We hire out grounds-care machines to contractors and councils, and banks too steep for a man with a brushcutter are our most frequent request. We want a remote-controlled tracked brush mower of our own, which will be used hard by people who have never seen it before.

1. Volume: 400 a year.
2. Cut 550 mm wide through tall grass, brambles and light brush. Hidden stones will be hit.
3. Cutting height set from the transmitter, from 40 to 160 mm at least.
4. Work for hours on 30-degree banks, up and across, and climb short 40-degree pitches. At least 3 km/h on the level.
5. No charging during the working day. Electrics are 24 V, like the rest of our fleet.
6. Use our stock petrol engine: 4.1 kW at 3,000 rpm, 24 V starter, foot with three M8 threads on a 203 mm circle, vertical 25 mm keyed shaft reaching 75 mm below the foot.
7. Pass a 1,100 mm gate. At most 1,150 mm long at any cutting height, and 650 mm high for low branches.
8. At most 160 kg, for our trailer ramps.
9. If the radio is lost, it stands still, on a bank too. It has a latching emergency stop (ISO 13850), and a broken lead to the engine's stop must stop the engine.
10. Work in rain, from -5 to 35 °C, and at dusk.
11. Blades, tracks and other wearing parts changed in our depots with hand tools.
12. Factory cost near 2,200 euros.

The maker is a medium-sized builder of outdoor machinery with its own machining, fabrication, painting and assembly, and regular suppliers of castings, forgings, mouldings, rubber, springs and electronics.

# The design

**What the bank asks of the machine**

I plan on 140 kg, which is 1,373 N, and take rolling drag as 12% of the load on the ground.

- 30 degrees: 687 + 143 = 830 N.
- 40 degrees: 883 + 126 = 1,009 N.
- Rough handling: the whole mower lands on one track, or one wheel, at 3 g: 4.1 kN.

**Layout: a deck between two tracks**

| Choice | Taken | Rejected | Why it loses |
|---|---|---|---|
| Track power | Engine-driven alternator, electric drives | Batteries alone | Six hours at 49 A and 24 V is 7 kWh, about 175 kg of lead batteries at 40 Wh/kg |
| Track shape | Triangle, sprocket raised to 280 mm | Flat loop | The sprocket's axis drops to about 126 mm, and a 102 mm motor then lies in the deck's path |
| Motor position | Inboard | Outboard | Two 97 mm motors outside 950 mm of tracks make the mower at least 1,144 mm wide |
| Deck lift | Parallelogram | Deck hinged in front | 120 mm of lift over 700 mm tilts it 10 degrees, so the cut varies by 95 mm |
| Cutter drive | Direct on the crankshaft | Belt and spindle | 550 mm at 3,000 rpm already gives 86 m/s at the tips |

The ground contact is 607 mm long on two 150 mm tracks, so the pressure is about 7.5 kPa.

**Track drive**

Eleven teeth at 60 mm pitch give a pitch radius of 105 mm. At 94 rpm the mower does 3.7 km/h.

| | Needed per track | Available |
|---|---|---|
| 30 degrees | 830 × 0.105 / 2 = 44 N m | 75 N m rated |
| 40 degrees | 53 N m | 75 rated, 150 peak |

The motor's axis lies 70 mm above the sprocket's. In line with it, the motor would reach down to about 227 mm, and the raised deck's top reaches 269 mm. The reducer is therefore an offset spur box.

The sprocket's key is 50 mm long. At 75 N m its flank carries 6,000 N / (42 × 3 mm) = 48 MPa. The peak track pull, 1.43 kN at 48 mm from the shaft's shoulder, bends the shaft to about 75 MPa if it is counted as 21 mm round under the keyseat. Torque, track tension and the keyseat's notch come on top, so the gearmotor's supplier must confirm its shaft and bearings for this overhang.

Each wheel has two sealed 6204 bearings on a 20 mm sleeve round an M12 bolt. Under 4.1 kN the sleeve sees 2.06 kN × 36 mm / 673 mm³ = 110 MPa. The idlers slide in slots, and a threaded strut on each side of the fork sets them tight and square.

**Current for a day's work**

The drives take 42 A each at 75 N m, so a 30-degree climb takes 49 A. The alternator gives 1,500 W / 28 V = 54 A. On steeper pitches and in turns, two 12 V, 14 Ah batteries add the rest. The alternator runs at 6,000 rpm from pulleys of 112 and 56 mm.

**Lifting the deck**

Two 1,500 N actuators turn cranks that a cross tube joins; tie rods turn the rear pair. About 42 kg hangs on the lift (an estimate). At the top that is 412 N × 189 mm / 50 mm = 1,560 N, or 780 N per actuator. The 50 mm stroke moves the cut from 28 to 181 mm in about 8 s. A 20 mm slot in each rod's socket lets the deck ride up over a bump without pulling on the actuators.

**Cutter and guards**

Two blades swing on a bar, so they fold back from a stone. Each pulls about 3.1 kN at speed. The skirts clear the tips by 11 mm and reach 15 mm below the blades. Chains close the front, and a steel tail with a rubber flap closes the rear.

A hand could reach into the alternator's cover at an open end, so a vented plate closes each. The alternator is 110 mm wide and slides 12 mm each way to tighten the belt, so it needs 134 mm, and plates flush with both ends of the cover would stop it. They stand 139 mm apart. The rear one is welded into the cover, which is 121 mm long. The front one is welded to the deck, 21 mm ahead of the cover and under the engine's cowl, so that the cover still lifts off. The engine's three leads pass it in a split grommet.

**Frame and pieces**

The one-track landing bends the side plate by 4.1 kN × 92 mm = 379 N m. Over its 550 mm length beside the front scoop, 6 mm plate carries about 115 MPa and 4 mm would carry 258, before any local peak. So it is 6 mm. A landing on the front idler alone, ahead of the scoop, isn't spread like that: it has to be worked out before release, and the plate ribbed there if it yields.

The cost aim decides the deck's process. A press tool at an assumed 40,000 euros would add 33 euros to each mower over three years, while laser and brake need none. It also keeps the drives brushed and without encoders.

| Pieces | Material | Process and what it asks |
|---|---|---|
| Side plates, track beams | S355, 6 and 4 mm | Laser, brake, weld; 10 mm inside radius on the 6 mm plate |
| Arches, posts, cross tubes | S235 tube, 30 × 30 × 2 | Arches rolled to one large radius; the rest sawn |
| Hood, box, covers, end plates | DC01, 1.5 mm | Laser, brake; hood also rolled; open corners |
| Deck | S235, 3 mm | Laser, four folds |
| Cranks, blade bar | S355, 6 mm | Laser; crank pivots reamed in a jig |
| Idlers, rollers | Cast iron | Sand cast, turned; draft |
| Sprockets | Ductile iron | Sand cast, turned, broached |
| Sleeves, pulleys | 11SMnPb30 | Turned; pulleys also broached |
| Cutter hub | C45 | Turned, broached |
| Blades | 42CrMo4, 4 mm | Laser, hardened, ground |

Bought: engine, alternator, gearmotors with brakes, actuators, rubber tracks, belt, lamps, switches and electrics.

**Stops and wiring**

A 100 A breaker and a 200 A contactor feed the two drive controllers. The board opens the contactor when the radio is lost, and the drives' brakes hold without current. The stop button opens the supply of the contactor's coil and of every relay. A relay on the deck shorts the magneto when it loses current, so a break in its lead from the box stops the engine.

The cables of actuators, lamps and aerials run under the arches. The deck's three leads hang in a free loop of over 350 mm between grommets that stand 255 mm apart at the lowest cut. Two fans cool the box, and holes in its floor drain rain that enters by the grilles.

**Assembly and depot work**

Weld and coat the frame, fit wheels and drives, and build the deck complete on a bench. Bring it in from below, pin it, then lever on the tracks with the idlers slid inward. Equip the box last, but for the drive controllers: they go in before the deck, since the alternator's cover then leaves only 14 mm in front of their screws. In a depot, lowering the deck moves the cover forward and clears them. The blades have edges on both sides. A belt change needs the cutter and tray off. Changing or tightening the belt also needs the alternator's cover off, since the nuts that hold the alternator lie inside it.

**Check against the brief**

1. Volume: processes suit 400 a year.
2. Cut: 550 mm, met. Brush, stone strikes and thrown stones: to be tested.
3. Height: 28 to 181 mm as drawn, met. The clutch named below may lower the blades by 21 mm at most, or 160 mm is lost: to be checked.
4. Speed: 3.7 km/h, met. Hours of work: the 1.2 l tank lasts about 40 minutes at full power (350 g/kWh assumed), so it needs a larger one, unless the buyer agrees to refuelling. Drive torque: met at 30 and 40 degrees. Across 30 degrees it stands: the centre of mass would have to be about 800 mm up to tip it. Grip, the engine's oil supply on a bank, and tipping backward at 40 degrees: to be tested; climb forwards with the deck low. A hirer won't know that, so a tilt sensor and a switch that an actuator's rod, not the floating deck, works at the lowest setting must bar climbing with the deck up, and raising it, past a tilt to be set between 30 and 40 degrees.
5. No charging: a 30-degree climb leaves only 5 A of the alternator's 54 A for brakes, lamps, fans, clutch and fuel valve, so this is to be tested over a full day. 24 V: met.
6. Engine: its foot fits, met. Its shaft fits as drawn, but pulley and cutter hub fill it, so with the clutch it is to be checked.
7. Width 963 mm, met. Length about 1,002 mm at the lowest cut, where the deck stands 108 mm further forward than at the 164 mm setting: met. Height 568 mm, met.
8. Mass: 140 kg by estimate, to be weighed.
9. Broken lead: a break between box and relay stops the engine, but one in the short lead from relay to magneto does not, so missed there. A carburettor valve that shuts off the fuel without current must take over as the engine's stop. Emergency stop: a latching one is fitted; whether its circuit reaches performance level c, the least that ISO 13850 allows, must be worked out before release. Standing still without radio, also on a bank: to be tested.
10. Rain, starting at -5 °C, and heat: to be tested, with the alternator at full output behind its plates. Two 9 W lamps are fitted for dusk; their reach is to be tried.
11. Hand tools: met for the blades, with one M10 bolt and nut each; tracks, belt, sprockets, wheel bearings and pivot bushes to be tested, and the belt is slow work.
12. Cost: not costed, so 2,200 euros isn't shown; bought parts and our own work must be priced before release. Folded sheet and simple drives serve it.

Trade-offs I accept, unless a change is named:

- At full output the alternator takes about 2.1 kW (70% efficiency assumed), half the engine's power. If the 2 kW left stalls in brush on a climb, the board must slow the tracks.
- The cutter has no clutch or brake, so it turns whenever the engine does. That can maim whoever starts the mower: an electric clutch that brakes the cutter without current must go between them, and its fit on the 75 mm shaft has to be worked out.
- The tracks run outside the cut and flatten grass before the next pass.
- The idler bolts stand 6.5 mm outside the tracks.
- The operator trims any drift, and above its lowest position the deck's height has no sensor.
- The box must not be hosed at its grilles.
- Above the alternator's front plate, a gap of 6 to 13 mm stays open between the engine's cowl and the cover, too narrow for a hand.

Next, since the model below doesn't have the clutch, the fuel valve or the tilt sensor with its switch:

1. Before release: work out how the clutch fits on the shaft, whether the stock carburettor takes the valve, and where the switch sits. Then draw and try all three, and time how fast blades and engine stop.
2. Before release: find the centre of mass with the deck up and down, and settle from it which end leads uphill and where the tilt limit lies.
3. Add the new parts' current to the climb's, and their mass and price to the totals.

design.py (build123d, millimetres) builds the pieces and their assembly, and ends with product, the parts list, where each made piece names the folder of its shop programs. Its other words: bodies: what moves as one, the first standing still; joins: how the copies of a body hold; joints: a tree, each at 0 in the pose drawn; loops: pins that close a linkage; couples: gears, screws, belts and cables; cables: drawn only; order: each copy with the way it comes from, and how far; show: about six seconds of the product at work; yearly: how many are made in a year; spec: the ratings, loads, sizes and flows of such a product; drives: what moves each axis. Part 1 of 4:

FILE: design.py
"""Radio-controlled tracked brush mower. x points to the rear, z up, and -y is the machine's left side."""
import functools
import math

from build123d import *


SIDES = (-1, 1)  # left, right
UP, DOWN = (Align.CENTER, Align.CENTER, Align.MIN), (Align.CENTER, Align.CENTER, Align.MAX)
SIDE_T, PLATE_T, CRANK_T, DECK_T, SHEET_T = 6, 4, 6, 3, 1.5
SIDE_BEND = 10  # inside radius of the side plates, the least that 6 mm of S355 bears
CLEAR = {4: 4.5, 5: 5.5, 6: 6.6, 8: 9, 10: 11, 12: 13}  # clearance holes
CLINCH_HOLE = {5: 6.4, 6: 8.7}

# Arches, posts and hood
TUBE, TUBE_WALL, TUBE_R = 30, 2, 3
FRAME_Y = 305  # outside of the arches, inside of the side plates
ARCH_X, ARCH_TOP, ARCH_R = 32, 568, 880
FRONT_X, REAR_X = -406, 305  # the arch's outer corners
POST_LEAN, FRONT_MITRE, REAR_MITRE = 3, 31, 36
FRONT_POST_L, REAR_POST_L = 164, 246
NOSE_BACK, NOSE_H, HOOD_END_X = 3, 159, -137
VENT_L, VENT_W, VENT_PITCH = 48, 4.5, 15.3
VENT_ROWS = ((-356, 32, 4), (-283, 62, 8), (-210, 138, 7))  # x, innermost y, slots a side
LAMP_Y, LAMP_DROP, LAMP_W, LAMP_H, LAMP_DEEP, LAMP_BASE = 161, 73, 124, 66, 18, 4
LAMP_SCREWS = [(u, v) for u in (6 - LAMP_W / 2, LAMP_W / 2 - 6) for v in (6 - LAMP_H / 2, LAMP_H / 2 - 6)]
CLIP_XS, CLIP_DROP = (-240, -60, 200), 9  # cable clips under the arches
AERIAL_X, AERIAL_SIZE, WHIP_D, WHIP_L = -190, (26, 18, 4), 2, 31  # a quarter-wave whip under each arch, open to its side and far from the motors

# Side plates and track beams
PLATE_Y = FRAME_Y + SIDE_T
PLATE_REAR, PLATE_TOP, PLATE_BOTTOM, PLATE_CHIN = 325, 322, 140, 268
FLANGE_Y, LEDGE_Z = 281, 303
RIB_W, RIB_L = 18, 155
KNEE_LAP, KNEE_DROP = 60, 40  # along the front cross tube, and down the side plate from that tube's middle
SCOOP_X, SCOOP_R = -280, 55
BEAM_X, BEAM_Y, BEAM_TOP, BEAM_HALF, BEAM_END_R = -28, 450, 152, 305, 37
TRACK_Y = 400
FORK = 2 * (BEAM_Y - PLATE_T - TRACK_Y)  # room between the beam's flange and the cheek
SLOT_X, SLOT_L, SLOT_W = 282, 88, 15
WINDOW_L, WINDOW_W, NOTCH_X = 140, 40, 190
GUSSET_X, GUSSET_W, GUSSET_H = 175, 46, 55
TENSION_LUG_T, TENSION_LUG_W = 10, 26
TENSION_LUG_X, STUD_OUT, STUD_L, STUD_HOLE, EYE_REACH = 207, 18, 140, 10.2, 22

# Wheels, sprockets and tracks
TRACK_W, TRACK_PITCH, TRACK_LINKS = 150, 60, 32
CARCASS, TREAD_H, CORD = 16, 15, 10  # the cords lie CORD beyond the running face
HORN_H, HORN_GAP = 24, 28
TREAD = [(-9, 17), (-1, 17), (0, 28), (3, 40), (14, 46), (14, 56), (5, 57), (-1, 68), (-10, 68), (-6, 52), (-7, 44), (-14, 33), (-13, 27)]
FIRST_LINK = 43  # from the front idler to the first core of the upper run
IDLER_R, ROLLER_R, IDLER_SPAN = 80, 66, 303.5
IDLER_Z, ROLLER_Z = CARCASS + TREAD_H + IDLER_R, CARCASS + TREAD_H + ROLLER_R
RIM_W, RIM_T, WEB_T, HUB_D, HUB_W, HUB_GRIP_D, HUB_GRIP_L = 24, 10, 8, 64, 46, 60, 10
BEARING_BORE, BEARING_OD, BEARING_W, BEARING_GAP = 20, 47, 14, 6  # 6204-2RS
BEARING_END = BEARING_GAP / 2 + BEARING_W
SEAT_D = BEARING_OD - 0.02  # N7, since the outer rings turn under load
SHOULDER_D, GROOVE_D, GROOVE_W = 41, 49.5, 1.85  # groove for a DIN 472 circlip
RING_SPACER_D = BEARING_OD - 0.2
COLLAR_D, AXLE_BORE, SPACER_D, SPACER_BORE = 25, 12.3, 27, 20.2
SPROCKET_X, SPROCKET_Z, SPROCKET_TEETH = 165, 280, 11
SPROCKET_PITCH_R = SPROCKET_TEETH * TRACK_PITCH / math.tau
SPROCKET_ROOT, SPROCKET_TIP, SPROCKET_W, SPROCKET_RIM = SPROCKET_PITCH_R - CORD, 107, 20, 80
SPOKE_W, SPOKE_T = 28, 12
SPROCKET_HUB_D, SPROCKET_NOSE, RECESS_D, RECESS_FLOOR = 56, 12, 36, 6
SPROCKET_HUB_L, SPROCKET_KEY_L = 48, 50  # inboard of the teeth's middle; the key's flank bears 48 MPa at the rated torque
SHAFT_D, KEY_W, KEY_H, KEY_SEAT, KEYWAY = 25, 8, 7, 4, 3.3  # DIN 6885 key on the gearmotor and the crankshaft
MOTOR_OFFSET, MOTOR_D, MOTOR_L = 70, 102, 97
MOTOR_BOLTS = [(-62, 8), (-40, -38), (40, -38), (62, 8)]  # about the output shaft

# Deck lift
PIVOT_X, PIVOT_Z, PIVOT_SPAN = -310, 302, 290
CRANK_LEAN, CRANK_L, CRANK_PIN_R = 13.5, 100, 52
ARM_L, ARM_DROP, ARM_TIP_R = 190, 11.5, 9.5  # low and slim, so that the rear arms stay clear of the motors when the deck meets its stop
INNER_CRANK_Y, OUTER_CRANK_Y = 270, 319
LIFT_TUBE_D, LIFT_TUBE_WALL = 20, 3
BOSS_D, BUSH_OD, BUSH_L, SLEEVE_D, SLEEVE_PLAY, SLEEVE_BORE = 22, 16, 12, 14, 0.06, 10.2
SLEEVE_L = OUTER_CRANK_Y - INNER_CRANK_Y - CRANK_T
BUSH_FLANGE, BUSH_GRIP, END_PLAY = 1, 0.04, 0.7  # END_PLAY, each way, takes up the welded frame's and deck's errors
REAR_SLEEVE_L = 40  # with its button head it stays 6.5 inside the track's edge
BOSS_L, REAR_BOSS_L = [length - 2 * (BUSH_FLANGE + END_PLAY) for length in (SLEEVE_L, REAR_SLEEVE_L)]
LINK_PIN_D, LINK_HOLE = 8, 8.1
ARM_BUSH_D, ARM_HOLE, ARM_BUSH_L = 11.9, 12, CRANK_T + 2 * END_PLAY
ACTUATOR_X, ACTUATOR_Y, ACTUATOR_Z = -101, 298, 360  # at the lowest cut the lift tube lies just ahead of the actuator's motor
ACTUATOR_LUG_FRONT, ACTUATOR_LUG_REAR, ACTUATOR_LUG_TOP, ACTUATOR_LUG_R = 8, 12, 12, 5  # from the pin; short in front, where the gear case swings down
ACTUATOR_SHUT, STROKE, ROD_D, EYE_HOLE = 155, 50, 20, 6.4  # the stroke sets the cut from 28 to 181
EYE_PIN_D, EYE_PIN_L = 6, 35  # ISO 7379 shoulder screw
SOCKET_D, SOCKET_REACH, SOCKET_BACK, ROD_END = 24, 21, 8, 8
FLOAT, FLOAT_SLOT = 20, 8.2  # the crank's pin runs forward in the socket when the deck rides up on something
CLEVIS_W, CLEVIS_SLOT, CLEVIS_L, TIE_ROD_L = 16, 32, 48, 220  # DIN 71752 G8 x 32

# Deck, cutter and alternator
DECK_Y, DECK_TOP, DECK_SKIRT, DECK_FRONT, DECK_REAR = 289, 251, 103, -406, 300
LIP_L, LIP_ANGLE, SKIRT_R = 22, 45, 6
TAIL_H = DECK_SKIRT  # steel to 15 below the blades, as at the sides
CHAIN_X, CHAIN_Z, CHAINS, CHAIN_PITCH, CHAIN_ROD_L = -393, 232, 28, 20, 600
CHAIN_TAB_YS = [k * CHAINS / 4 * CHAIN_PITCH for k in (-1, 0, 1)]
CHAIN_SPACER = (6.4, 12, 15)  # bore, outside and length, behind the lip
FLAP_T, FLAP_H, FLAP_Z, FLAP_BOLTS = 5, 75, 185, (-240, -80, 80, 240)  # 25 hang free, and the blades are 34 from the tail's edge
FLAP_HALF, FLAP_EDGE, FLAP_R = DECK_Y - 7, 13, 4
ENGINE_X, ENGINE_PCD, ENGINE_SPIGOT = -5, 203, 140  # the engine's standard foot
ENGINE_BOLTS = [(ENGINE_PCD / 2 * math.cos(math.radians(a)), ENGINE_PCD / 2 * math.sin(math.radians(a))) for a in (60, 180, 300)]
PULLEY_TOP, PULLEY_L, PULLEY_RIM = 238, 24, 16
BIG_PULLEY, SMALL_PULLEY, BELT_C = 112, 56, 201.1  # pitch diameters and centres for an XPZ 670 belt
BELT_W, BELT_H, BELT_UP, GROOVE_DEPTH = 9.7, 8, 2, 11  # ISO 4183 section SPZ
BELT_ANGLE, TIGHT_ANGLE, TIGHT_D = 38, 34, 80  # the groove is narrower on pulleys up to TIGHT_D
BELT_Z = PULLEY_TOP - PULLEY_RIM / 2
ALTERNATOR_X, ALTERNATOR_EARS, ALTERNATOR_SHAFT, BELT_TAKE_UP = ENGINE_X + BELT_C, 70, 17, 12  # BELT_TAKE_UP each way
ALTERNATOR_D, ALTERNATOR_H, EAR_T = 110, 124, 12
NECK = 8  # across the square of a DIN 603 M8 carriage bolt
BELT_LUG_X, BELT_LUG_W, BELT_LUG_H, BELT_BOLT_Z = 282, 40, 25, 12  # its bolt draws the alternator back; a deck that floats up stops with it on the cross tube
CUTTER_HUB_D, CUTTER_HUB_L, CUTTER_HUB_BOLTS, CUTTER_NECK_D, CUTTER_FLANGE = 74, 40, 56, 42, 12
BAR_TOP = PULLEY_TOP - PULLEY_L - CUTTER_HUB_L
CUT_D, BLADE_PIVOT, BLADE_W, BLADE_TIP_W, BLADE_T, BLADE_BEVEL = 550, 160, 50, 36, 4, 25
BLADE_BUSH_D, BLADE_HOLE, BLADE_BUSH_L = 17.75, 18, BLADE_T + 0.5
BLADE_L = math.sqrt((CUT_D / 2) ** 2 - (BLADE_TIP_W / 2) ** 2) - BLADE_PIVOT
TRAY_FRONT, TRAY_REAR, TRAY_H, GUARD_Y, GUARD_FOOT, GUARD_BOLT_Y = -82, 255, 44, 100, 28, 115  # the blade bolts pass 18.5 under the tray
TRAY_BOLT_X, COVER_BOLT_XS = -40, (165, 237)
COVER_FRONT, COVER_REAR, COVER_H, COVER_LAP = 146, 267, 219, 24
FRONT_GUARD_X, FRONT_GUARD_H, FRONT_GUARD_GROMMET = 125, 147, (62, 378)  # ahead of the alternator when it is slid forward, and 3 under the engine's cowl
COVER_GROMMET, RELAY_AT = (222, 422), (172, 434)  # x and z in the cover's right wall
THROTTLE_X, THROTTLE_Z, THROTTLE_BOLTS, THROTTLE_ARM = 190, 415, (-24, 24), 40

# Control box
BOX_FRONT, BOX_REAR, BOX_Y, BOX_BOTTOM = 283, 453, 253.5, 327
LID_Z, LID_SLOPE, LID_SKIRT, LID_BOLT_Y, LID_BOLT_Z = 510, 11.5, 20, 143, 464  # LID_Z: its underside over the front wall
CORNER_BOLT_X, CORNER_BOLT_Z = 293, 496  # through the lid's side skirts
FAN_X, FAN_Z, FAN_S, FAN_T, FAN_P = 366, 406, 92, 25, 82.5
GRILLE = ((17, 7), (28, 4), (38, 4))  # radius and width of the rings
GROMMETS, GROMMET_HOLE = [(-222, 468), (222, 468), (175, 468)], 25
SIDE_WAYS = {"motor": (0, -4.5, 9), "brake": (-6, 2, 3), "actuator": (4.5, 4, 5), "lamp": (-1, 6.5, 4), "aerial": (7.2, -1, 2)}  # across, up and diameter in a grommet
DECK_WAYS = {"plus": (-4, 2.5, 6), "minus": (4, 2.5, 6), "engine": (0, -4.5, 5)}
WAYS = [{name: (-u, v, d) for name, (u, v, d) in SIDE_WAYS.items()}, SIDE_WAYS, DECK_WAYS]
DRAINS, DRAIN_D = [(x, s * (BOX_Y - 14)) for x in (BOX_FRONT + 34, BOX_REAR - 12) for s in SIDES], 6
STAY_W, STAY_Z = 20, 480
STOP_AT, KEY_AT, SELECTOR_AT, METER_AT, ROCKER_AT = (127, 61), (123, 137), (72, 137), (72, 61), (72, -33)  # down the lid, across
LID_CLIP_AT = (112, -30)  # under the lid, it takes the pull of the panel's loom
PANEL_HOLE, METER_CUT, ROCKER_CUT = 22.3, (30, 58), (28.5, 22)
BATTERY, BATTERY_X, BATTERY_Y = (151, 98, 95), 369, -105
STRAP_W, STRAP_FOOT = 40, 20
CONTROLLER_YS, CONTROLLER_Z, CONTROLLER_BOLTS = (72, 172), 385, (-30, 30)
UNIT_Y, UNIT_L, UNIT_BOLTS = 52, 56, (-22, 22)  # the row of units on the floor
UNITS = {"minus bar": (329, 20, 14, (-19, 0, 19)), "fuse holder": (355, 26, 44, (-16, 2, 20)),  # x, width, height and studs
         "breaker": (388, 34, 44, (-16, 16)), "contactor": (428, 42, 44, (-16, 16))}
STUD_D, STUD_H = 10, 10
BOARD_AT, BOARD_SIZE, BOARD_T, STANDOFF_L = (391, 152), (110, 130), 1.6, 10
BOARD_HOLES = [(u * (BOARD_SIZE[0] / 2 - 5), v * (BOARD_SIZE[1] / 2 - 5)) for u in SIDES for v in SIDES]
PLUG_ROWS = {-47: {"left brake": -49, "left lamp": -36, "left actuator": -24, "left controller": -13, "right controller": -3, "engine": 10, "right actuator": 24, "right lamp": 36, "right brake": 49},
             47: {"supply": -44, "panel": -14, "contactor": 16, "left fan": 33, "right fan": 45}}
PLUGS = {"receiver": (0, 58), **{name: (x, y) for x, row in PLUG_ROWS.items() for name, y in row.items()}}  # on the board
VH_PINS, VH_PITCH, VH_PEG = {"left actuator": 2, "right actuator": 2, "engine": 3, "supply": 4, "panel": 8}, 3.96, (3.4, 1.5, 1.4)  # shrouded JST VH headers; their peg's place from pin 1, and its hole
FLOOR_Z = BOX_BOTTOM + SHEET_T


def sin(degrees):
    return math.sin(math.radians(degrees))


def cos(degrees):
    return math.cos(math.radians(degrees))


def tan(degrees):
    return math.tan(math.radians(degrees))


def arch_angle(x, r=ARCH_R):
    return math.degrees(math.asin((x - ARCH_X) / r))


def on_arch(angle, drop=0):
    """x and z of the point that lies drop under the arch's crown face, at this angle from the top."""
    return ARCH_X + (ARCH_R - drop) * sin(angle), ARCH_TOP - ARCH_R + (ARCH_R - drop) * cos(angle)


def lid_z(x):
    return LID_Z - (x - BOX_FRONT) * tan(LID_SLOPE)


FRONT_Z, REAR_Z = on_arch(arch_angle(FRONT_X))[1], on_arch(arch_angle(REAR_X))[1]
PLATE_FRONT = FRONT_X + TUBE / cos(POST_LEAN) + (FRONT_Z - PLATE_TOP + SIDE_T) * tan(POST_LEAN)  # it butts on the front post
PIVOT_XS = (PIVOT_X, PIVOT_X + PIVOT_SPAN)
CRANK_PIN = (-CRANK_PIN_R * sin(CRANK_LEAN), CRANK_PIN_R * cos(CRANK_LEAN))  # from the pivot
CRANK_TOP = (-CRANK_L * sin(CRANK_LEAN), CRANK_L * cos(CRANK_LEAN))
ARM_TIP = (ARM_L * cos(ARM_DROP), -ARM_L * sin(ARM_DROP))
PIN_Z, HANGER_Z = PIVOT_Z + CRANK_PIN[1], PIVOT_Z + ARM_TIP[1]
HANGER_Y = INNER_CRANK_Y - CRANK_T / 2 - END_PLAY  # outer face of the deck's lugs
ACTUATOR_L = math.hypot(ACTUATOR_X - PIVOT_X - CRANK_PIN[0], ACTUATOR_Z - PIN_Z)
ACTUATOR_DIP = math.degrees(math.asin((ACTUATOR_Z - PIN_Z) / ACTUATOR_L))
ROD_OUT = ACTUATOR_L - SOCKET_REACH - ACTUATOR_SHUT
WHEELS = [(BEAM_X - IDLER_SPAN, IDLER_Z), (BEAM_X, ROLLER_Z), (BEAM_X + IDLER_SPAN, IDLER_Z)]


# ---------------------------------------------------------------- sketches that several pieces use
def headings(circles):
    """The direction of each straight of a band that runs anticlockwise round circles (x, y, r); r < 0 is a hollow."""
    pairs = zip(circles, [*circles[1:], circles[0]])
    return [math.degrees(math.atan2(b[1] - a[1], b[0] - a[0]) + math.asin((a[2] - b[2]) / math.dist(a[:2], b[:2]))) for a, b in pairs]


def band(*circles):
    """The face inside that band."""
    ways = headings(circles)
    touch = lambda c, way: (c[0] + c[2] * sin(way), c[1] - c[2] * cos(way))
    with BuildSketch() as sketch:
        with BuildLine():
            for k, circle in enumerate(circles):
                came, goes = ways[k - 1], ways[k]
                turn = (goes - came) % 360 if circle[2] > 0 else -((came - goes) % 360)
                if circle[2]:
                    ThreePointArc(touch(circle, came), touch(circle, came + turn / 2), touch(circle, goes))
                Line(touch(circle, goes), touch(circles[(k + 1) % len(circles)], goes))
        make_face()
    return sketch.sketch


def bent(thickness, *points, inside=None):
    """The section of a strip whose middle runs through the points; inside: its bends' radius, if not its thickness."""
    with BuildSketch() as sketch:
        with BuildLine():
            FilletPolyline(*points, radius=(inside or thickness) + thickness / 2)
        trace(line_width=thickness)
    return sketch.sketch


def arc_slot(r, start, end, width):
    """A slot with round ends along an arc about the origin."""
    at = lambda radius, angle: (radius * cos(angle), radius * sin(angle))
    half, middle = width / 2, (start + end) / 2
    tip = lambda angle, way: Vector(at(r, angle)) + Vector(at(half, angle + 90 * way))
    with BuildSketch() as sketch:
        with BuildLine():
            ThreePointArc(at(r + half, start), at(r + half, middle), at(r + half, end))
            ThreePointArc(at(r + half, end), tip(end, 1), at(r - half, end))
            ThreePointArc(at(r - half, end), at(r - half, middle), at(r - half, start))
            ThreePointArc(at(r - half, start), tip(start, -1), at(r + half, start))
        make_face()
    return sketch.sketch


def tube_section():
    with BuildSketch() as sketch:
        RectangleRounded(TUBE, TUBE, TUBE_R)
        RectangleRounded(TUBE - 2 * TUBE_WALL, TUBE - 2 * TUBE_WALL, TUBE_R - TUBE_WALL, mode=Mode.SUBTRACT)
    return sketch.sketch


def turned(points):
    """The body of revolution about z of a profile of (radius, z), or (radius, z, fillet)."""
    with BuildPart() as body:
        with BuildSketch(Plane.XZ) as section:
            Polygon(*[point[:2] for point in points], align=None)
            for r, z, blend in [point for point in points if len(point) == 3]:
                fillet(section.vertices().sort_by_distance((r, z, 0))[0], blend)
        revolve(axis=Axis.Z)
    return body.part


def flipped(profile):
    """The other half of a profile that is symmetric about z = 0."""
    return [(r, -z, *blend) for r, z, *blend in profile[::-1]]


def keyway(bore, width, depth):
    with BuildSketch() as sketch:
        Rectangle(bore / 2 + depth, width, align=(Align.MIN, Align.CENTER))
    return sketch.sketch


def side_view(y):
    """A sketch plane with x to the rear and z up; it extrudes toward -y."""
    return Plane.XZ.offset(-y)


# ---------------------------------------------------------------- frame, MIG welded and then powder coated
MITRES = [Plane((FRONT_X, 0, FRONT_Z), z_dir=(sin(FRONT_MITRE - POST_LEAN), 0, cos(FRONT_MITRE - POST_LEAN))),
          Plane((REAR_X, 0, REAR_Z), z_dir=(-sin(REAR_MITRE), 0, cos(REAR_MITRE)))]
ARCH_FROM, ARCH_TO = arch_angle(FRONT_X) - 0.2, arch_angle(REAR_X) + 0.2  # as rolled


def make_arch():
    x, z = on_arch(ARCH_FROM, TUBE / 2)
    with BuildPart() as arch:
        with BuildSketch(Plane((x, 0, z), x_dir=(0, 1, 0), z_dir=(cos(ARCH_FROM), 0, -sin(ARCH_FROM)))):
            add(tube_section())
        revolve(axis=Axis((ARCH_X, 0, ARCH_TOP - ARCH_R), (0, 1, 0)), revolution_arc=ARCH_TO - ARCH_FROM)
        for mitre in MITRES:
            split(bisect_by=mitre)
    return arch.part


def post(length, mitre):
    """Hangs from its outer top corner; its inner face lies toward +x."""
    with BuildPart() as tube:
        with BuildSketch(Plane.XY.offset(-length)):
            with Locations((TUBE / 2, 0)):
                add(tube_section())
        extrude(amount=length + 1)
        split(bisect_by=Plane((0, 0, 0), z_dir=(sin(mitre), 0, cos(mitre))), keep=Keep.BOTTOM)
    return tube.part


def make_front_post():
    return post(FRONT_POST_L, FRONT_MITRE)


def make_rear_post():
    return post(REAR_POST_L, REAR_MITRE)


def make_cross_tube():
    with BuildPart() as tube:
        with BuildSketch(Plane.XZ):
            add(tube_section())
        extrude(amount=FRAME_Y - TUBE, both=True)
    return tube.part


FRONT = Location((FRONT_X, 0, FRONT_Z), (0, -POST_LEAN, 0))  # the front posts' frame
NOSE = Plane((FRONT * Pos(NOSE_BACK, 0, -LAMP_DROP)).position, x_dir=(0, -1, 0), z_dir=(-cos(POST_LEAN), 0, -sin(POST_LEAN)))


def make_hood():
    flat = arch_angle(FRONT_X + 12)  # where the roll ends and a short flat leads to the nose's fold
    start, end = Vector(on_arch(flat, SHEET_T / 2)), on_arch(arch_angle(HOOD_END_X), SHEET_T / 2)
    chin = (FRONT * Pos(NOSE_BACK + SHEET_T / 2, 0, -NOSE_H)).position
    run = ((start.X - chin.X) * cos(POST_LEAN) + (start.Y - chin.Z) * sin(POST_LEAN)) / cos(flat + POST_LEAN)
    with BuildPart() as hood:
        with BuildSketch(Plane.XZ):
            with BuildLine():
                FilletPolyline((chin.X, chin.Z), start - Vector(cos(flat), -sin(flat)) * run, start, radius=1.5 * SHEET_T)
                RadiusArc(start, end, ARCH_R - SHEET_T / 2)
            trace(line_width=SHEET_T)
        extrude(amount=FRAME_Y - TUBE, both=True)
        for x, first, count in VENT_ROWS:
            angle = arch_angle(x)
            with BuildSketch(Plane((x, 0, on_arch(angle)[1]), x_dir=(cos(angle), 0, -sin(angle)), z_dir=(sin(angle), 0, cos(angle)))):
                with Locations(*[(0, s * (first + k * VENT_PITCH)) for s in SIDES for k in range(count)]):
                    SlotOverall(VENT_L, VENT_W)
            extrude(amount=4, both=True, mode=Mode.SUBTRACT)
        with BuildSketch(NOSE):
            with Locations(*[(s * LAMP_Y, 0) for s in SIDES]):
                Circle(6)  # for the lamp's lead
                with Locations(*LAMP_SCREWS):
                    Circle(1.35)
        extrude(amount=-SHEET_T, mode=Mode.SUBTRACT)
    return hood.part


def make_right_side_plate(drilled=True):
    nose, wall, top = BEAM_X - BEAM_HALF, PLATE_Y - SIDE_T / 2, PLATE_TOP - SIDE_T / 2
    with BuildPart() as plate:
        with BuildSketch(Plane.YZ.offset(PLATE_FRONT)):
            add(bent(SIDE_T, (FLANGE_Y, top), (wall, top), (wall, PLATE_BOTTOM), inside=SIDE_BEND))
        extrude(amount=PLATE_REAR - PLATE_FRONT)
        with BuildSketch(side_view(PLATE_Y)):
            add(band((PLATE_FRONT, PLATE_TOP + 1, 0), (PLATE_FRONT + 8, PLATE_CHIN + 8, 8), (SCOOP_X, PLATE_CHIN - SCOOP_R, -SCOOP_R), (nose + 5, PLATE_CHIN - 2 * SCOOP_R - 5, 5),
                     (nose + 5, PLATE_BOTTOM + 5, 5), (PLATE_REAR - 10, PLATE_BOTTOM + 10, 10), (PLATE_REAR, PLATE_TOP + 1, 0)))
            with Locations((SPROCKET_X, SPROCKET_Z + MOTOR_OFFSET)):
                Circle(MOTOR_D / 2 + 3, mode=Mode.SUBTRACT)  # saddle for the gearmotor
            with Locations((SPROCKET_X, LEDGE_Z)):
                Rectangle(MOTOR_D + 6, 30, align=(Align.CENTER, Align.MIN), mode=Mode.SUBTRACT)
            with Locations((REAR_X - TUBE / 2, LEDGE_Z)):
                Rectangle(TUBE + 0.6, 30, align=(Align.CENTER, Align.MIN), mode=Mode.SUBTRACT)  # the rear post passes the flange
            with Locations(*[(SPROCKET_X + u, SPROCKET_Z + v) for u, v in MOTOR_BOLTS]):
                Circle(CLEAR[8] / 2, mode=Mode.SUBTRACT)
            if drilled:
                with Locations(*[(x, PIVOT_Z) for x in PIVOT_XS]):
                    Circle(BOSS_D / 2, mode=Mode.SUBTRACT)
        extrude(amount=PLATE_Y - FLANGE_Y, mode=Mode.INTERSECT)
    return plate.part


def make_left_side_plate(drilled=True):
    with BuildPart() as plate:
        add(mirror(make_right_side_plate(drilled), about=Plane.XZ, mode=Mode.PRIVATE))
    return plate.part


def make_plate_rib():  # stands inside the side plate and leads the track's side load into the rear post
    with BuildPart() as rib:
        with BuildSketch(Plane.YZ):
            Polygon((0, 0), (-RIB_W, 0), (-RIB_W, -RIB_L / 2), (-RIB_W / 2, -RIB_L), (0, -RIB_L), align=None)
        extrude(amount=SIDE_T / 2, both=True)
    return rib.part


def make_front_knee():
    """Laps the back of the front cross tube, whose middle is z = 0, and stands in the side plate's fold"""
    root, flat, under = FRAME_Y - TUBE - KNEE_LAP, TUBE / 2 - TUBE_R - 1, 3
    with BuildPart() as knee:
        with BuildSketch(Plane.YZ):
            Polygon((root, flat), (root, -flat), (FRAME_Y - 8, -KNEE_DROP), (FRAME_Y, -KNEE_DROP), (FRAME_Y, under - SIDE_BEND), (FRAME_Y - SIDE_BEND, under),
                    (FLANGE_Y - 2, under), (FRAME_Y - TUBE - 4, flat), align=None)
        extrude(amount=SIDE_T / 2, both=True)
    return knee.part


def beam_cheek(top):
    """A track beam's upright, about the beam's middle: round ends, a slot for each idler and the roller's hole."""
    with BuildSketch() as cheek:
        with Locations((0, IDLER_Z - 1)):
            SlotCenterToCenter(2 * BEAM_HALF + 6, 2 * BEAM_END_R - 2)
        with Locations((0, IDLER_Z)):
            Rectangle(2 * BEAM_HALF, top - IDLER_Z, align=(Align.CENTER, Align.MIN))
        with Locations(*[(e * SLOT_X, IDLER_Z) for e in SIDES]):
            SlotOverall(SLOT_L, SLOT_W, mode=Mode.SUBTRACT)
        with Locations((0, ROLLER_Z)):
            Circle(CLEAR[12] / 2, mode=Mode.SUBTRACT)
    return cheek.sketch


def make_track_beam():
    wall, shelf, fold = BEAM_Y - PLATE_T / 2, BEAM_TOP - PLATE_T / 2, BEAM_TOP - 2 * PLATE_T
    with BuildPart() as beam:
        with BuildSketch(Plane.YZ):
            add(bent(PLATE_T, (PLATE_Y, shelf), (wall, shelf), (wall, fold - 1)))
        extrude(amount=BEAM_HALF, both=True)
        with BuildSketch(side_view(BEAM_Y)):
            add(beam_cheek(fold))
            Rectangle(3 * BEAM_HALF, 2 * (fold - 1), mode=Mode.INTERSECT)
        extrude(amount=PLATE_T)
        with BuildSketch(Plane.XY.offset(BEAM_TOP)):
            with Locations((0, TRACK_Y)):
                SlotOverall(WINDOW_L, WINDOW_W)
            with Locations(*[(e * (NOTCH_X + WINDOW_L), TRACK_Y) for e in SIDES]):
                SlotOverall(2 * WINDOW_L, WINDOW_W)
        extrude(amount=-PLATE_T, mode=Mode.SUBTRACT)
    return beam.part


def make_inner_cheek():
    with BuildPart() as cheek:
        with BuildSketch(Plane.XZ):
            add(beam_cheek(BEAM_TOP - PLATE_T))
        extrude(amount=PLATE_T / 2, both=True)
    return cheek.part


def make_gusset():
    with BuildPart() as gusset:
        with BuildSketch(Plane.YZ):
            Polygon((6, 0), (GUSSET_W, 0), (GUSSET_W, 6), (6, GUSSET_H), (0, GUSSET_H), (0, 6), align=None)
        extrude(amount=PLATE_T / 2, both=True)
    return gusset.part


def make_tension_lug():
    with BuildPart() as lug:
        with BuildSketch(Plane.YZ) as face:
            Rectangle(STUD_OUT + TENSION_LUG_W / 2, TENSION_LUG_W, align=(Align.MIN, Align.CENTER))
            fillet(face.vertices().group_by(Axis.X)[-1], 4)
            with Locations((STUD_OUT, 0)):
                Circle(CLEAR[10] / 2, mode=Mode.SUBTRACT)
        extrude(amount=TENSION_LUG_T / 2, both=True)
    return lug.part


def actuator_lug(foot):
    front, rear, top, r = -ACTUATOR_LUG_FRONT, ACTUATOR_LUG_REAR, ACTUATOR_LUG_TOP, ACTUATOR_LUG_R
    with BuildPart() as lug:
        with BuildSketch(Plane.XZ):
            add(band((front, foot - ACTUATOR_Z, 0), (rear, foot - ACTUATOR_Z, 0), (rear - r, top - r, r), (front + r, top - r, r)))
            Circle(EYE_PIN_D / 2 + 0.1, mode=Mode.SUBTRACT)
        extrude(amount=PLATE_T / 2, both=True)
    return lug.part


def make_outer_actuator_lug():
    return actuator_lug(PLATE_TOP - 28)


def make_inner_actuator_lug():
    return actuator_lug(PLATE_TOP)


def sleeve_profile(outside, bore, length, edge=0.5):
    r, b, z = outside / 2, bore / 2, length / 2
    return [(b, -z), (r - edge, -z), (r, edge - z), (r, z - edge), (r - edge, z), (b, z)]


def make_pivot_boss():
    return turned(sleeve_profile(BOSS_D - 0.1, BUSH_OD, BOSS_L))


def make_rear_pivot_boss():
    return turned(sleeve_profile(BOSS_D - 0.1, BUSH_OD, REAR_BOSS_L))


# ---------------------------------------------------------------- control box
WALL_GAP = 2 * SHEET_T  # the walls end under the lid's folds
LID_GAP = 1.6  # a washer lies between each side skirt and the box
LID = Location((BOX_FRONT, 0, LID_Z), (0, LID_SLOPE, 0)) * Pos(0, 0, SHEET_T)  # on its outer face, x down the slope
STRAP_HALF = BATTERY[1] + SHEET_T + 0.4
STRAP_BOLT_YS = [BATTERY_Y + s * (STRAP_HALF + STRAP_FOOT - 7) for s in SIDES]
UNIT_SCREWS = [(x, UNIT_Y + v) for x, *_ in UNITS.values() for v in UNIT_BOLTS]


def make_box_tub():
    t = SHEET_T / 2
    with BuildPart() as tub:
        with BuildSketch(Plane.XZ):
            add(bent(SHEET_T, (BOX_FRONT + t, LID_Z - WALL_GAP), (BOX_FRONT + t, BOX_BOTTOM + t), (BOX_REAR - t, BOX_BOTTOM + t), (BOX_REAR - t, lid_z(BOX_REAR) - WALL_GAP)))
        extrude(amount=BOX_Y - SHEET_T, both=True)
        with BuildSketch(Plane.YZ.offset(BOX_FRONT)):
            with Locations(*GROMMETS):
                Circle(GROMMET_HOLE / 2)
            with Locations(*[(y, CONTROLLER_Z + v) for y in CONTROLLER_YS for v in CONTROLLER_BOLTS]):
                Circle(CLEAR[4] / 2)
        extrude(amount=SHEET_T, mode=Mode.SUBTRACT)
        with BuildSketch(Plane.YZ.offset(BOX_REAR)):
            with Locations(*[(s * LID_BOLT_Y, LID_BOLT_Z) for s in SIDES]):
                Circle(CLINCH_HOLE[5] / 2)
        extrude(amount=-SHEET_T, mode=Mode.SUBTRACT)
        with BuildSketch(Plane.XY.offset(BOX_BOTTOM)):
            with Locations(*[(BATTERY_X, y) for y in STRAP_BOLT_YS]):
                Circle(CLEAR[5] / 2)
            with Locations(*UNIT_SCREWS):
                Circle(CLEAR[4] / 2)
            with Locations(*[(BOARD_AT[0] + u, BOARD_AT[1] + v) for u, v in BOARD_HOLES]):
                Circle(2.1)  # clinch standoffs
            with Locations(*DRAINS):
                Circle(DRAIN_D / 2)  # for rain that comes in by the grilles
        extrude(amount=SHEET_T, mode=Mode.SUBTRACT)
    return tub.part


def make_box_end():
    with BuildPart() as end:
        with BuildSketch(Plane.XZ) as face:
            Polygon((BOX_FRONT, BOX_BOTTOM), (BOX_REAR, BOX_BOTTOM), (BOX_REAR, lid_z(BOX_REAR)), (BOX_FRONT, LID_Z), align=None)
            fillet(face.vertices(), 2 * SHEET_T)
            with Locations((FAN_X, FAN_Z)):
                for r, width in GRILLE:
                    web = math.degrees((width / 2 + 3) / r)
                    with PolarLocations(0, 3, start_angle=90):
                        add(arc_slot(r, web, 120 - web, width), mode=Mode.SUBTRACT)
                with GridLocations(FAN_P, FAN_P, 2, 2):
                    Circle(CLEAR[4] / 2, mode=Mode.SUBTRACT)
            with Locations((CORNER_BOLT_X, CORNER_BOLT_Z)):
                Circle(CLINCH_HOLE[6] / 2, mode=Mode.SUBTRACT)
        extrude(amount=SHEET_T / 2, both=True)
    return end.part


def make_box_stay():
    with BuildPart() as stay:
        Box(STAY_W, FRAME_Y - TUBE - BOX_Y, DECK_T)
    return stay.part


def make_box_lid():
    t, half = SHEET_T / 2, BOX_Y + LID_GAP
    front, rear = BOX_FRONT - 0.5 - t, BOX_REAR + t
    top = lambda x: lid_z(x) + t / cos(LID_SLOPE)
    with BuildPart() as lid:
        with BuildSketch(Plane.XZ):
            add(bent(SHEET_T, (front, top(front) - LID_SKIRT), (front, top(front)), (rear, top(rear)), (rear, top(rear) - LID_SKIRT)))
        extrude(amount=half - 2 * SHEET_T, both=True)
        with BuildSketch(Plane(LID * Location(Plane.YZ.offset(4)))):
            add(bent(SHEET_T, (-half - t, -LID_SKIRT), (-half - t, -t), (half + t, -t), (half + t, -LID_SKIRT)))
        extrude(amount=(BOX_REAR - BOX_FRONT) / cos(LID_SLOPE) - 7)
        with BuildSketch(Plane(LID)):
            with Locations(STOP_AT, KEY_AT, SELECTOR_AT):
                Circle(PANEL_HOLE / 2)
            with Locations(METER_AT):
                Rectangle(*METER_CUT)
            with Locations(ROCKER_AT):
                Rectangle(*ROCKER_CUT)
        extrude(amount=-SHEET_T, mode=Mode.SUBTRACT)
        with BuildSketch(Plane.YZ.offset(BOX_REAR)):
            with Locations(*[(s * LID_BOLT_Y, LID_BOLT_Z) for s in SIDES]):
                Circle(CLEAR[5] / 2)
        extrude(amount=SHEET_T, mode=Mode.SUBTRACT)
        with BuildSketch(Plane.XZ):
            with Locations((CORNER_BOLT_X, CORNER_BOLT_Z)):
                Circle(CLEAR[6] / 2)
        extrude(amount=half + SHEET_T, both=True, mode=Mode.SUBTRACT)
    return lid.part


def hat(half, height, foot):
    """The section of a sheet hat whose feet stand on y = 0; half and height are outside sizes."""
    t = SHEET_T / 2
    wall, top = half - t, height - math.copysign(t, height)
    base = math.copysign(t, height)
    return bent(SHEET_T, (-half - foot, base), (-wall, base), (-wall, top), (wall, top), (wall, base), (half + foot, base))


def make_battery_strap():
    with BuildPart() as strap:
        with BuildSketch(Plane.YZ):
            add(hat(STRAP_HALF, BATTERY[2] + SHEET_T, STRAP_FOOT))
        extrude(amount=STRAP_W / 2, both=True)
        end, top = BATTERY[0] / 2 + SHEET_T, BATTERY[2] + SHEET_T / 2
        for s in SIDES:  # a finger over both ends of each battery
            with BuildSketch(side_view(s * BATTERY[1] / 2)):
                add(bent(SHEET_T, (-end, top - 22), (-end, top), (end, top), (end, top - 22)))
            extrude(amount=15, both=True)
        with Locations(*[(0, y - BATTERY_Y, 0) for y in STRAP_BOLT_YS]):
            Cylinder(CLINCH_HOLE[5] / 2, SHEET_T, align=UP, mode=Mode.SUBTRACT)
    return strap.part


def make_control_board():
    with BuildPart() as board:
        with BuildSketch():
            Rectangle(*BOARD_SIZE)
            with Locations(*BOARD_HOLES):
                Circle(1.6, mode=Mode.SUBTRACT)
            with Locations(*[(PLUGS[name][0] - VH_PEG[0] / 2, PLUGS[name][1] - ((pins - 1) * VH_PITCH + VH_PEG[1]) / 2) for name, pins in VH_PINS.items()]):
                Circle(VH_PEG[2] / 2, mode=Mode.SUBTRACT)
        extrude(amount=BOARD_T)
    return board.part


# ---------------------------------------------------------------- running gear
CAST_DRAFT = 2


def wheel_face(radius):
    """The half section of a wheel as cast, from the rim's edge in to the hub."""
    inner, web, hub = radius - RIM_T, WEB_T / 2, HUB_D / 2
    return [(radius, RIM_W / 2 - 2), (radius - 2, RIM_W / 2), (inner, RIM_W / 2, 1.5), (inner - 0.6, web, 4), (hub + 0.6, web, 4)]


def wheel(radius):
    """A disc wheel about z. The bearings go in from +z, against a shoulder."""
    face, end, bore, groove = wheel_face(radius), HUB_W / 2, SEAT_D / 2, BEARING_END + 0.1
    grip = HUB_GRIP_L - end
    return turned([*face, (HUB_D / 2, end), (bore + 0.5, end), (bore, end - 0.5),
                   (bore, groove + GROOVE_W), (GROOVE_D / 2, groove + GROOVE_W), (GROOVE_D / 2, groove), (bore, groove), (bore, -BEARING_END), (SHOULDER_D / 2, -BEARING_END),
                   (SHOULDER_D / 2, -end), (HUB_GRIP_D / 2, -end), (HUB_GRIP_D / 2, grip), (HUB_D / 2 + 0.3, grip), *flipped(face)])


def make_idler():
    return wheel(IDLER_R)


def make_roller():
    return wheel(ROLLER_R)


def axle_profile():
    r, end, collar = BEARING_BORE / 2, FORK / 2 - 0.5, BEARING_GAP / 2
    half = [(COLLAR_D / 2, collar), (r, collar), (r, end - 1), (r - 1, end), (AXLE_BORE / 2, end)]
    return [*flipped(half), *half]


def make_axle_sleeve():  # its collar spaces the bearings
    return turned(axle_profile())


def make_bearing_spacer():  # the second outer ring is pressed home on it
    return turned(sleeve_profile(RING_SPACER_D, SHOULDER_D, BEARING_GAP, 0.3))


SPACER_L = FORK / 2 - BEARING_END


def make_axle_spacer():
    return turned(sleeve_profile(SPACER_D, SPACER_BORE, SPACER_L))


def sprocket_casting(stock=0):
    """Parted at z = 0, the middle of the teeth. stock lies on the hub's faces."""
    hub, nose, tail = SPROCKET_HUB_D / 2, SPROCKET_NOSE + stock, SPROCKET_HUB_L + stock
    with BuildPart() as casting:
        with BuildSketch() as teeth:
            Circle(SPROCKET_ROOT)
            with PolarLocations(0, SPROCKET_TEETH):
                Polygon((SPROCKET_ROOT - 4, -13), (SPROCKET_TIP, -6), (SPROCKET_TIP, 6), (SPROCKET_ROOT - 4, 13), align=None)
            fillet(teeth.vertices(), 4)
        extrude(amount=SPROCKET_W / 2, taper=CAST_DRAFT)
        add(turned([(0, SPOKE_T / 2), (SPROCKET_RIM, SPOKE_T / 2, 3), (SPROCKET_RIM + 3, SPROCKET_W / 2), (0, SPROCKET_W / 2)]), mode=Mode.SUBTRACT)
        with BuildSketch(Plane((0, 0, SPOKE_T / 2), x_dir=(1, 0, 0), z_dir=(0, 0, -1))) as windows:
            Circle(SPROCKET_RIM - 5)
            Circle(hub + 7, mode=Mode.SUBTRACT)
            with PolarLocations(0, 2, angular_range=180):
                Rectangle(2 * SPROCKET_RIM, SPOKE_W, mode=Mode.SUBTRACT)
            fillet(windows.vertices(), 8)
        extrude(amount=SPOKE_T / 2, taper=CAST_DRAFT, mode=Mode.SUBTRACT)
        with BuildSketch(Plane.XY.offset(SPOKE_T / 2)):  # a rib along each spoke
            with PolarLocations((hub + SPROCKET_RIM) / 2, 4):
                Rectangle(SPROCKET_RIM - hub + 8, 12)
        extrude(amount=2.5, taper=30)
        mirror(about=Plane.XY)
        root = [(hub + 5, SPOKE_T / 2), (hub, SPOKE_T / 2, 2.5)]
        add(turned([(0, -tail), (hub - (tail - SPOKE_T / 2) * tan(CAST_DRAFT), -tail), *flipped(root), *root, (hub - (nose - SPOKE_T / 2) * tan(CAST_DRAFT), nose), (0, nose)]))
    return casting.part


def make_sprocket():
    with BuildPart() as sprocket:
        add(sprocket_casting())
        with Locations((0, 0, RECESS_FLOOR)):
            Cylinder(RECESS_D / 2, SPROCKET_NOSE, align=UP, mode=Mode.SUBTRACT)
        Cylinder(SHAFT_D / 2, 2 * SPROCKET_HUB_L, mode=Mode.SUBTRACT)
        extrude(keyway(SHAFT_D, KEY_W, KEYWAY), SPROCKET_HUB_L, both=True, mode=Mode.SUBTRACT)
    return sprocket.part


def make_sprocket_washer():
    with BuildPart() as washer:
        with BuildSketch():
            Circle(RECESS_D / 2 - 1)
            Circle(CLEAR[10] / 2, mode=Mode.SUBTRACT)
        extrude(amount=CRANK_T)
    return washer.part


def make_tension_eye():
    """An angle under the axle's nut: z points away from the beam, x toward the lug."""
    t = CRANK_T / 2
    with BuildPart() as eye:
        with BuildSketch(Plane.XZ):
            add(bent(CRANK_T, (-15, t), (EYE_REACH + t, t), (EYE_REACH + t, STUD_OUT + 13)))
        extrude(amount=15, both=True)
        fillet(eye.edges().filter_by(Axis.Z).group_by(Axis.X)[0] + eye.edges().filter_by(Axis.X).group_by(Axis.Z)[-1], 10)
        Cylinder(CLEAR[12] / 2, CRANK_T, align=UP, mode=Mode.SUBTRACT)
        with Locations(Location((EYE_REACH, 0, STUD_OUT), (0, 90, 0))):
            Cylinder(STUD_HOLE / 2, CRANK_T, align=UP, mode=Mode.SUBTRACT)
    return eye.part


STUD_THREAD = STUD_L - 20


def make_tension_stud():
    with BuildPart() as stud:
        Cylinder(5, STUD_L, align=UP)
        chamfer(stud.edges().filter_by(GeomType.CIRCLE), 0.5)
    return stud.part


# ---------------------------------------------------------------- deck lift
def crank(outline, holes):
    with BuildPart() as lever:
        with BuildSketch(Plane.XZ):
            add(outline)
            for at, d in [((0, 0), SLEEVE_BORE), (CRANK_PIN, LINK_HOLE), *holes]:
                with Locations(at):
                    Circle(d / 2, mode=Mode.SUBTRACT)
        extrude(amount=CRANK_T / 2, both=True)
    return lever.part


def make_outer_crank():
    return crank(band((-5, -9, 10), (14, -5, 10), (*CRANK_TOP, 16)), [(CRANK_TOP, LIFT_TUBE_D + 0.3)])


def make_front_bell_crank():
    return crank(band((0, 0, 18), (*ARM_TIP, ARM_TIP_R), (27, 28, -15), (*CRANK_TOP, 16)), [(CRANK_TOP, LIFT_TUBE_D + 0.3), (ARM_TIP, ARM_HOLE)])


def make_rear_bell_crank():
    return crank(band((0, 0, 18), (*ARM_TIP, ARM_TIP_R), (27, 28, -15), (*CRANK_PIN, 13)), [(ARM_TIP, ARM_HOLE)])


LIFT_TUBE_L = 2 * OUTER_CRANK_Y + CRANK_T


def make_lift_tube():
    with BuildPart() as tube:
        with BuildSketch(Plane.XZ):
            Circle(LIFT_TUBE_D / 2)
            Circle(LIFT_TUBE_D / 2 - LIFT_TUBE_WALL, mode=Mode.SUBTRACT)
        extrude(amount=LIFT_TUBE_L / 2, both=True)
    return tube.part


def make_pivot_sleeve():  # clamped to the cranks, it turns in the boss's bushes
    return turned(sleeve_profile(SLEEVE_D - SLEEVE_PLAY, SLEEVE_BORE, SLEEVE_L, 0.3))


def make_rear_pivot_sleeve():
    return turned(sleeve_profile(SLEEVE_D - SLEEVE_PLAY, SLEEVE_BORE, REAR_SLEEVE_L, 0.3))


def bush_profile(shank, length, flange, bore):
    """A pivot bush: its end seats at z = 0, and its flange keeps what turns on it."""
    r, f, b = shank / 2, flange / 2, bore / 2
    return [(b, 0), (r - 0.3, 0), (r, 0.3), (r, length), (f, length), (f, length + 2.5), (f - 0.5, length + 3), (b, length + 3)]


ARM_BUSH = (ARM_BUSH_D, ARM_BUSH_L, 19, 8.2)
BLADE_BUSH = (BLADE_BUSH_D, BLADE_BUSH_L, 29, 10.2)


def make_arm_bush():
    return turned(bush_profile(*ARM_BUSH))


def make_blade_bush():
    return turned(bush_profile(*BLADE_BUSH))


SOCKET_END, SOCKET_BORE = SOCKET_REACH + FLOAT + 9, ROD_D + 0.2


def make_rod_socket():
    """A cup on the actuator's rod, about z; the rod's own eye lies at the origin."""
    r, b = SOCKET_D / 2, SOCKET_BORE / 2
    with BuildPart() as socket:
        add(turned([(b, -SOCKET_BACK), (r - 0.5, -SOCKET_BACK), (r, 0.5 - SOCKET_BACK), (r, SOCKET_END - 2), (r - 2, SOCKET_END), (0, SOCKET_END), (0, ROD_END), (b, ROD_END)]))
        with BuildSketch(Plane.XZ):
            Circle(EYE_HOLE / 2)
            with Locations((0, SOCKET_REACH + FLOAT / 2)):
                SlotCenterToCenter(FLOAT, FLOAT_SLOT, rotation=90)
        extrude(amount=r, both=True, mode=Mode.SUBTRACT)
    return socket.part


# ---------------------------------------------------------------- deck and cutter
def make_deck():
    t, wall = DECK_T / 2, DECK_Y - DECK_T / 2
    top, fold = DECK_TOP - t, DECK_FRONT - 2
    with BuildPart() as deck:
        with BuildSketch(Plane.YZ.offset(DECK_FRONT)):
            add(bent(DECK_T, (-wall, DECK_TOP - DECK_SKIRT), (-wall, top), (wall, top), (wall, DECK_TOP - DECK_SKIRT)))
        extrude(amount=DECK_REAR - 2 * DECK_T - 1 - DECK_FRONT)
        fillet(deck.edges().filter_by(Axis.Y).group_by(Axis.Z)[0], SKIRT_R)
        with BuildSketch(Plane.XZ):
            add(bent(DECK_T, (fold - LIP_L * cos(LIP_ANGLE), top - LIP_L * sin(LIP_ANGLE)), (fold, top), (DECK_REAR - t, top), (DECK_REAR - t, DECK_TOP - TAIL_H)))
        extrude(amount=DECK_Y - 2 * DECK_T - 1, both=True)
        fillet(deck.edges().filter_by(Axis.X).group_by(Axis.X)[-1].group_by(Axis.Z)[0], SKIRT_R)
        with BuildSketch(Plane.XY.offset(DECK_TOP)):
            with Locations((ENGINE_X, 0)):
                Circle(ENGINE_SPIGOT / 2 + 0.5)
                with Locations(*ENGINE_BOLTS):
                    Circle(CLEAR[8] / 2)
            with Locations((ALTERNATOR_X, 0)):  # slots tighten the belt
                SlotCenterToCenter(2 * BELT_TAKE_UP, SMALL_PULLEY + 10)
                with Locations(*[(0, s * ALTERNATOR_EARS) for s in SIDES]):
                    SlotCenterToCenter(2 * BELT_TAKE_UP + NECK, NECK + 0.5)  # keeps the carriage bolt's square neck from turning
            with Locations(*[(TRAY_BOLT_X, s * GUARD_BOLT_Y) for s in SIDES]):
                Circle(CLINCH_HOLE[6] / 2)
            with Locations(*[(x, s * GUARD_BOLT_Y) for x in COVER_BOLT_XS for s in SIDES]):
                Circle(CLEAR[6] / 2)
        extrude(amount=-DECK_T, mode=Mode.SUBTRACT)
        with Locations(Location((CHAIN_X, 0, CHAIN_Z), (90, 0, 0))):
            Cylinder(CLEAR[6] / 2, 2 * DECK_Y, mode=Mode.SUBTRACT)
        with Locations(*[Location((DECK_REAR, y, FLAP_Z), (0, 90, 0)) for y in FLAP_BOLTS]):
            Cylinder(CLEAR[6] / 2, DECK_T, align=DOWN, mode=Mode.SUBTRACT)
    return deck.part


def make_deck_lug():
    with BuildPart() as lug:
        with BuildSketch(Plane.XZ):
            add(band((-22, DECK_TOP - HANGER_Z, 0), (22, DECK_TOP - HANGER_Z, 0), (0, 0, ARM_TIP_R)))
            Circle(4.2, mode=Mode.SUBTRACT)
        extrude(amount=CRANK_T / 2, both=True)
    return lug.part


def make_belt_lug():  # stands on the deck behind the alternator
    with BuildPart() as lug:
        with BuildSketch(Plane.YZ) as face:
            Rectangle(BELT_LUG_W, BELT_LUG_H, align=(Align.CENTER, Align.MIN))
            fillet(face.vertices().group_by(Axis.Y)[-1], 8)
            with Locations((0, BELT_BOLT_Z)):
                Circle(CLEAR[8] / 2, mode=Mode.SUBTRACT)
        extrude(amount=CRANK_T / 2, both=True)
    return lug.part

def make_chain_tab():  # carries the chain rod between the deck's skirts
    top = DECK_TOP - DECK_T - CHAIN_Z
    with BuildPart() as tab:
        with BuildSketch(Plane.XZ):
            add(band((11, top, 0), (-11, top, 0), (0, 0, 8)))
            Circle(CLEAR[6] / 2, mode=Mode.SUBTRACT)
        extrude(amount=DECK_T / 2, both=True)
    return tab.part


def flap_layer(thickness, height):
    with BuildPart() as layer:
        with BuildSketch(Plane.YZ):
            with Locations((0, FLAP_EDGE)):
                RectangleRounded(2 * FLAP_HALF, height, FLAP_R, align=(Align.CENTER, Align.MAX))
            with Locations(*[(y, 0) for y in FLAP_BOLTS]):
                Circle(CLEAR[6] / 2, mode=Mode.SUBTRACT)
        extrude(amount=thickness)
    return layer.part


def make_rear_flap():
    return flap_layer(FLAP_T, FLAP_H)


def make_flap_strip():
    return flap_layer(DECK_T, 2 * FLAP_EDGE)


def make_belt_tray():  # hangs under the deck
    t, half = SHEET_T / 2, GUARD_Y + SHEET_T
    with BuildPart() as tray:
        with BuildSketch(Plane.YZ.offset(TRAY_FRONT + 3 * SHEET_T)):
            add(hat(half, -TRAY_H, GUARD_FOOT))
        extrude(amount=TRAY_REAR - TRAY_FRONT - 6 * SHEET_T)
        with BuildSketch(Plane.XZ):
            add(bent(SHEET_T, (TRAY_FRONT + t, -2), (TRAY_FRONT + t, t - TRAY_H), (TRAY_REAR - t, t - TRAY_H), (TRAY_REAR - t, -2)))
        extrude(amount=half - 3 * SHEET_T, both=True)
        with Locations((ENGINE_X, 0, -TRAY_H)):
            Cylinder(CUTTER_NECK_D / 2 + 3, SHEET_T, align=UP, mode=Mode.SUBTRACT)
        with Locations(*[(x, s * GUARD_BOLT_Y, 0) for x in (TRAY_BOLT_X, *COVER_BOLT_XS) for s in SIDES]):
            Cylinder(CLEAR[6] / 2, SHEET_T, align=DOWN, mode=Mode.SUBTRACT)
    return tray.part


def cover_side(side, *points):
    """A section of the alternator cover that starts at its foot on this side, with that side's vents and clinch nut holes."""
    t = SHEET_T / 2
    with BuildPart() as cover:
        with BuildSketch(Plane.YZ.offset(COVER_FRONT)):
            add(bent(SHEET_T, (side * (GUARD_Y + GUARD_FOOT), t), (side * (GUARD_Y - t), t), *points))
        extrude(amount=COVER_REAR - COVER_FRONT)
        with BuildSketch(Plane.XZ):
            with Locations(((COVER_FRONT + COVER_REAR) / 2, 82)):
                with GridLocations(13, 62, 7, 2):
                    SlotOverall(48, 5, rotation=90)
        extrude(amount=GUARD_Y, both=True, mode=Mode.SUBTRACT)
        with Locations(*[(x, side * GUARD_BOLT_Y, 0) for x in COVER_BOLT_XS]):
            Cylinder(CLINCH_HOLE[6] / 2, SHEET_T, align=UP, mode=Mode.SUBTRACT)
    return cover.part


def make_alternator_cover():
    t = SHEET_T / 2
    with BuildPart() as cover:
        add(cover_side(-1, (t - GUARD_Y, COVER_H - t), (GUARD_Y + t, COVER_H - t), (GUARD_Y + t, COVER_H - COVER_LAP)))
        with BuildSketch(side_view(-GUARD_Y)):
            with Locations(*[(THROTTLE_X + u, THROTTLE_Z - DECK_TOP) for u in THROTTLE_BOLTS]):
                Circle(CLINCH_HOLE[5] / 2)
        extrude(amount=-SHEET_T, mode=Mode.SUBTRACT)
    return cover.part


def make_cover_wall():  # spot welded under the cover's lap: as one hat it is too deep for the brake
    with BuildPart() as wall:
        add(cover_side(1, (GUARD_Y - SHEET_T / 2, COVER_H - 3 * SHEET_T)))
        with BuildSketch(side_view(GUARD_Y)):
            for (x, z), d in ((COVER_GROMMET, GROMMET_HOLE), (RELAY_AT, CLEAR[5])):
                with Locations((x, z - DECK_TOP)):
                    Circle(d / 2)
        extrude(amount=SHEET_T, mode=Mode.SUBTRACT)
    return wall.part


def guard_vents(*rows):
    return [(10 * k + 5, z) for z in rows for k in range(-9, 9)]


def end_guard(x, lap, half, foot, top, vents):
    """A sheet across one end of the alternator cover, with its outer face at x; its sides run lap along the walls, half from the middle."""
    t, y = math.copysign(SHEET_T / 2, lap), half - SHEET_T / 2
    with BuildPart() as guard:
        with BuildSketch(Plane.XY.offset(foot)):
            add(bent(SHEET_T, (x + lap, -y), (x + t, -y), (x + t, y), (x + lap, y)))
        extrude(amount=top - foot)
        with BuildSketch(Plane.YZ.offset(x)):
            with Locations(*vents):
                SlotOverall(48, 5, rotation=90)
        extrude(amount=2 * t, mode=Mode.SUBTRACT)
    return guard.part


def make_front_guard():  # stands on the deck; the cover comes down outside its sides
    y, z = FRONT_GUARD_GROMMET
    vents = [(u, v) for u, v in guard_vents(51, 113) if v < 100 or abs(u - y) > 20]
    with BuildPart() as guard:
        add(end_guard(FRONT_GUARD_X, COVER_FRONT + 8 - FRONT_GUARD_X, GUARD_Y - 2 * SHEET_T, 0, FRONT_GUARD_H, vents))
        with BuildSketch(Plane.YZ.offset(FRONT_GUARD_X)):
            with Locations((y, z - DECK_TOP)):
                Circle(GROMMET_HOLE / 2)
        extrude(amount=SHEET_T, mode=Mode.SUBTRACT)
    return guard.part


def make_rear_guard():  # spot welded between the cover's walls
    with BuildPart() as guard:
        add(end_guard(COVER_REAR, -14, GUARD_Y - SHEET_T, SHEET_T, COVER_H - 3 * SHEET_T, guard_vents(51, 113, 175)))
        with BuildSketch(Plane.YZ.offset(COVER_REAR)):  # open below, for the belt bolt and the alternator's boss
            with Locations((0, BELT_BOLT_Z)):
                Circle(11)
                Rectangle(22, 2 * BELT_BOLT_Z, align=(Align.CENTER, Align.MAX))
        extrude(amount=-SHEET_T, mode=Mode.SUBTRACT)
    return guard.part


def pulley_sizes(pitch_d):
    """Outside radius, and the groove's half widths at its top and its floor."""
    angle = TIGHT_ANGLE if pitch_d <= TIGHT_D else BELT_ANGLE
    return pitch_d / 2 + BELT_UP, BELT_W / 2, BELT_W / 2 - GROOVE_DEPTH * tan(angle / 2)


def pulley(pitch_d, bore, boss_d, key_w, key_depth):
    """The rim's face lies on z = 0, and the boss points to -z."""
    (r, top, floor), middle, b = pulley_sizes(pitch_d), -PULLEY_RIM / 2, bore / 2
    with BuildPart() as body:
        add(turned([(b, 0), (b, -PULLEY_L), (boss_d / 2, -PULLEY_L), (boss_d / 2, -PULLEY_RIM), (r, -PULLEY_RIM),
                    (r, middle - top), (r - GROOVE_DEPTH, middle - floor), (r - GROOVE_DEPTH, middle + floor), (r, middle + top), (r, 0)]))
        extrude(keyway(bore, key_w, key_depth), -PULLEY_L, mode=Mode.SUBTRACT)
    return body.part


ENGINE_PULLEY = (BIG_PULLEY, SHAFT_D, CUTTER_NECK_D, KEY_W, KEYWAY)
ALTERNATOR_PULLEY = (SMALL_PULLEY, ALTERNATOR_SHAFT, 32, 5, 2.3)


def make_engine_pulley():
    return pulley(*ENGINE_PULLEY)


def make_alternator_pulley():
    return pulley(*ALTERNATOR_PULLEY)


def make_cutter_hub():  # stands on the blade bar
    b, neck, flange = SHAFT_D / 2, CUTTER_NECK_D / 2, CUTTER_HUB_D / 2
    with BuildPart() as hub:
        add(turned([(b, 0), (flange, 0), (flange, CUTTER_FLANGE), (neck, CUTTER_FLANGE), (neck, CUTTER_HUB_L), (b, CUTTER_HUB_L)]))
        extrude(keyway(SHAFT_D, KEY_W, KEYWAY), CUTTER_HUB_L, mode=Mode.SUBTRACT)
        with Locations(*[(0, s * CUTTER_HUB_BOLTS / 2, 0) for s in SIDES]):
            Cylinder(4, CUTTER_FLANGE, align=UP, mode=Mode.SUBTRACT)
    return hub.part
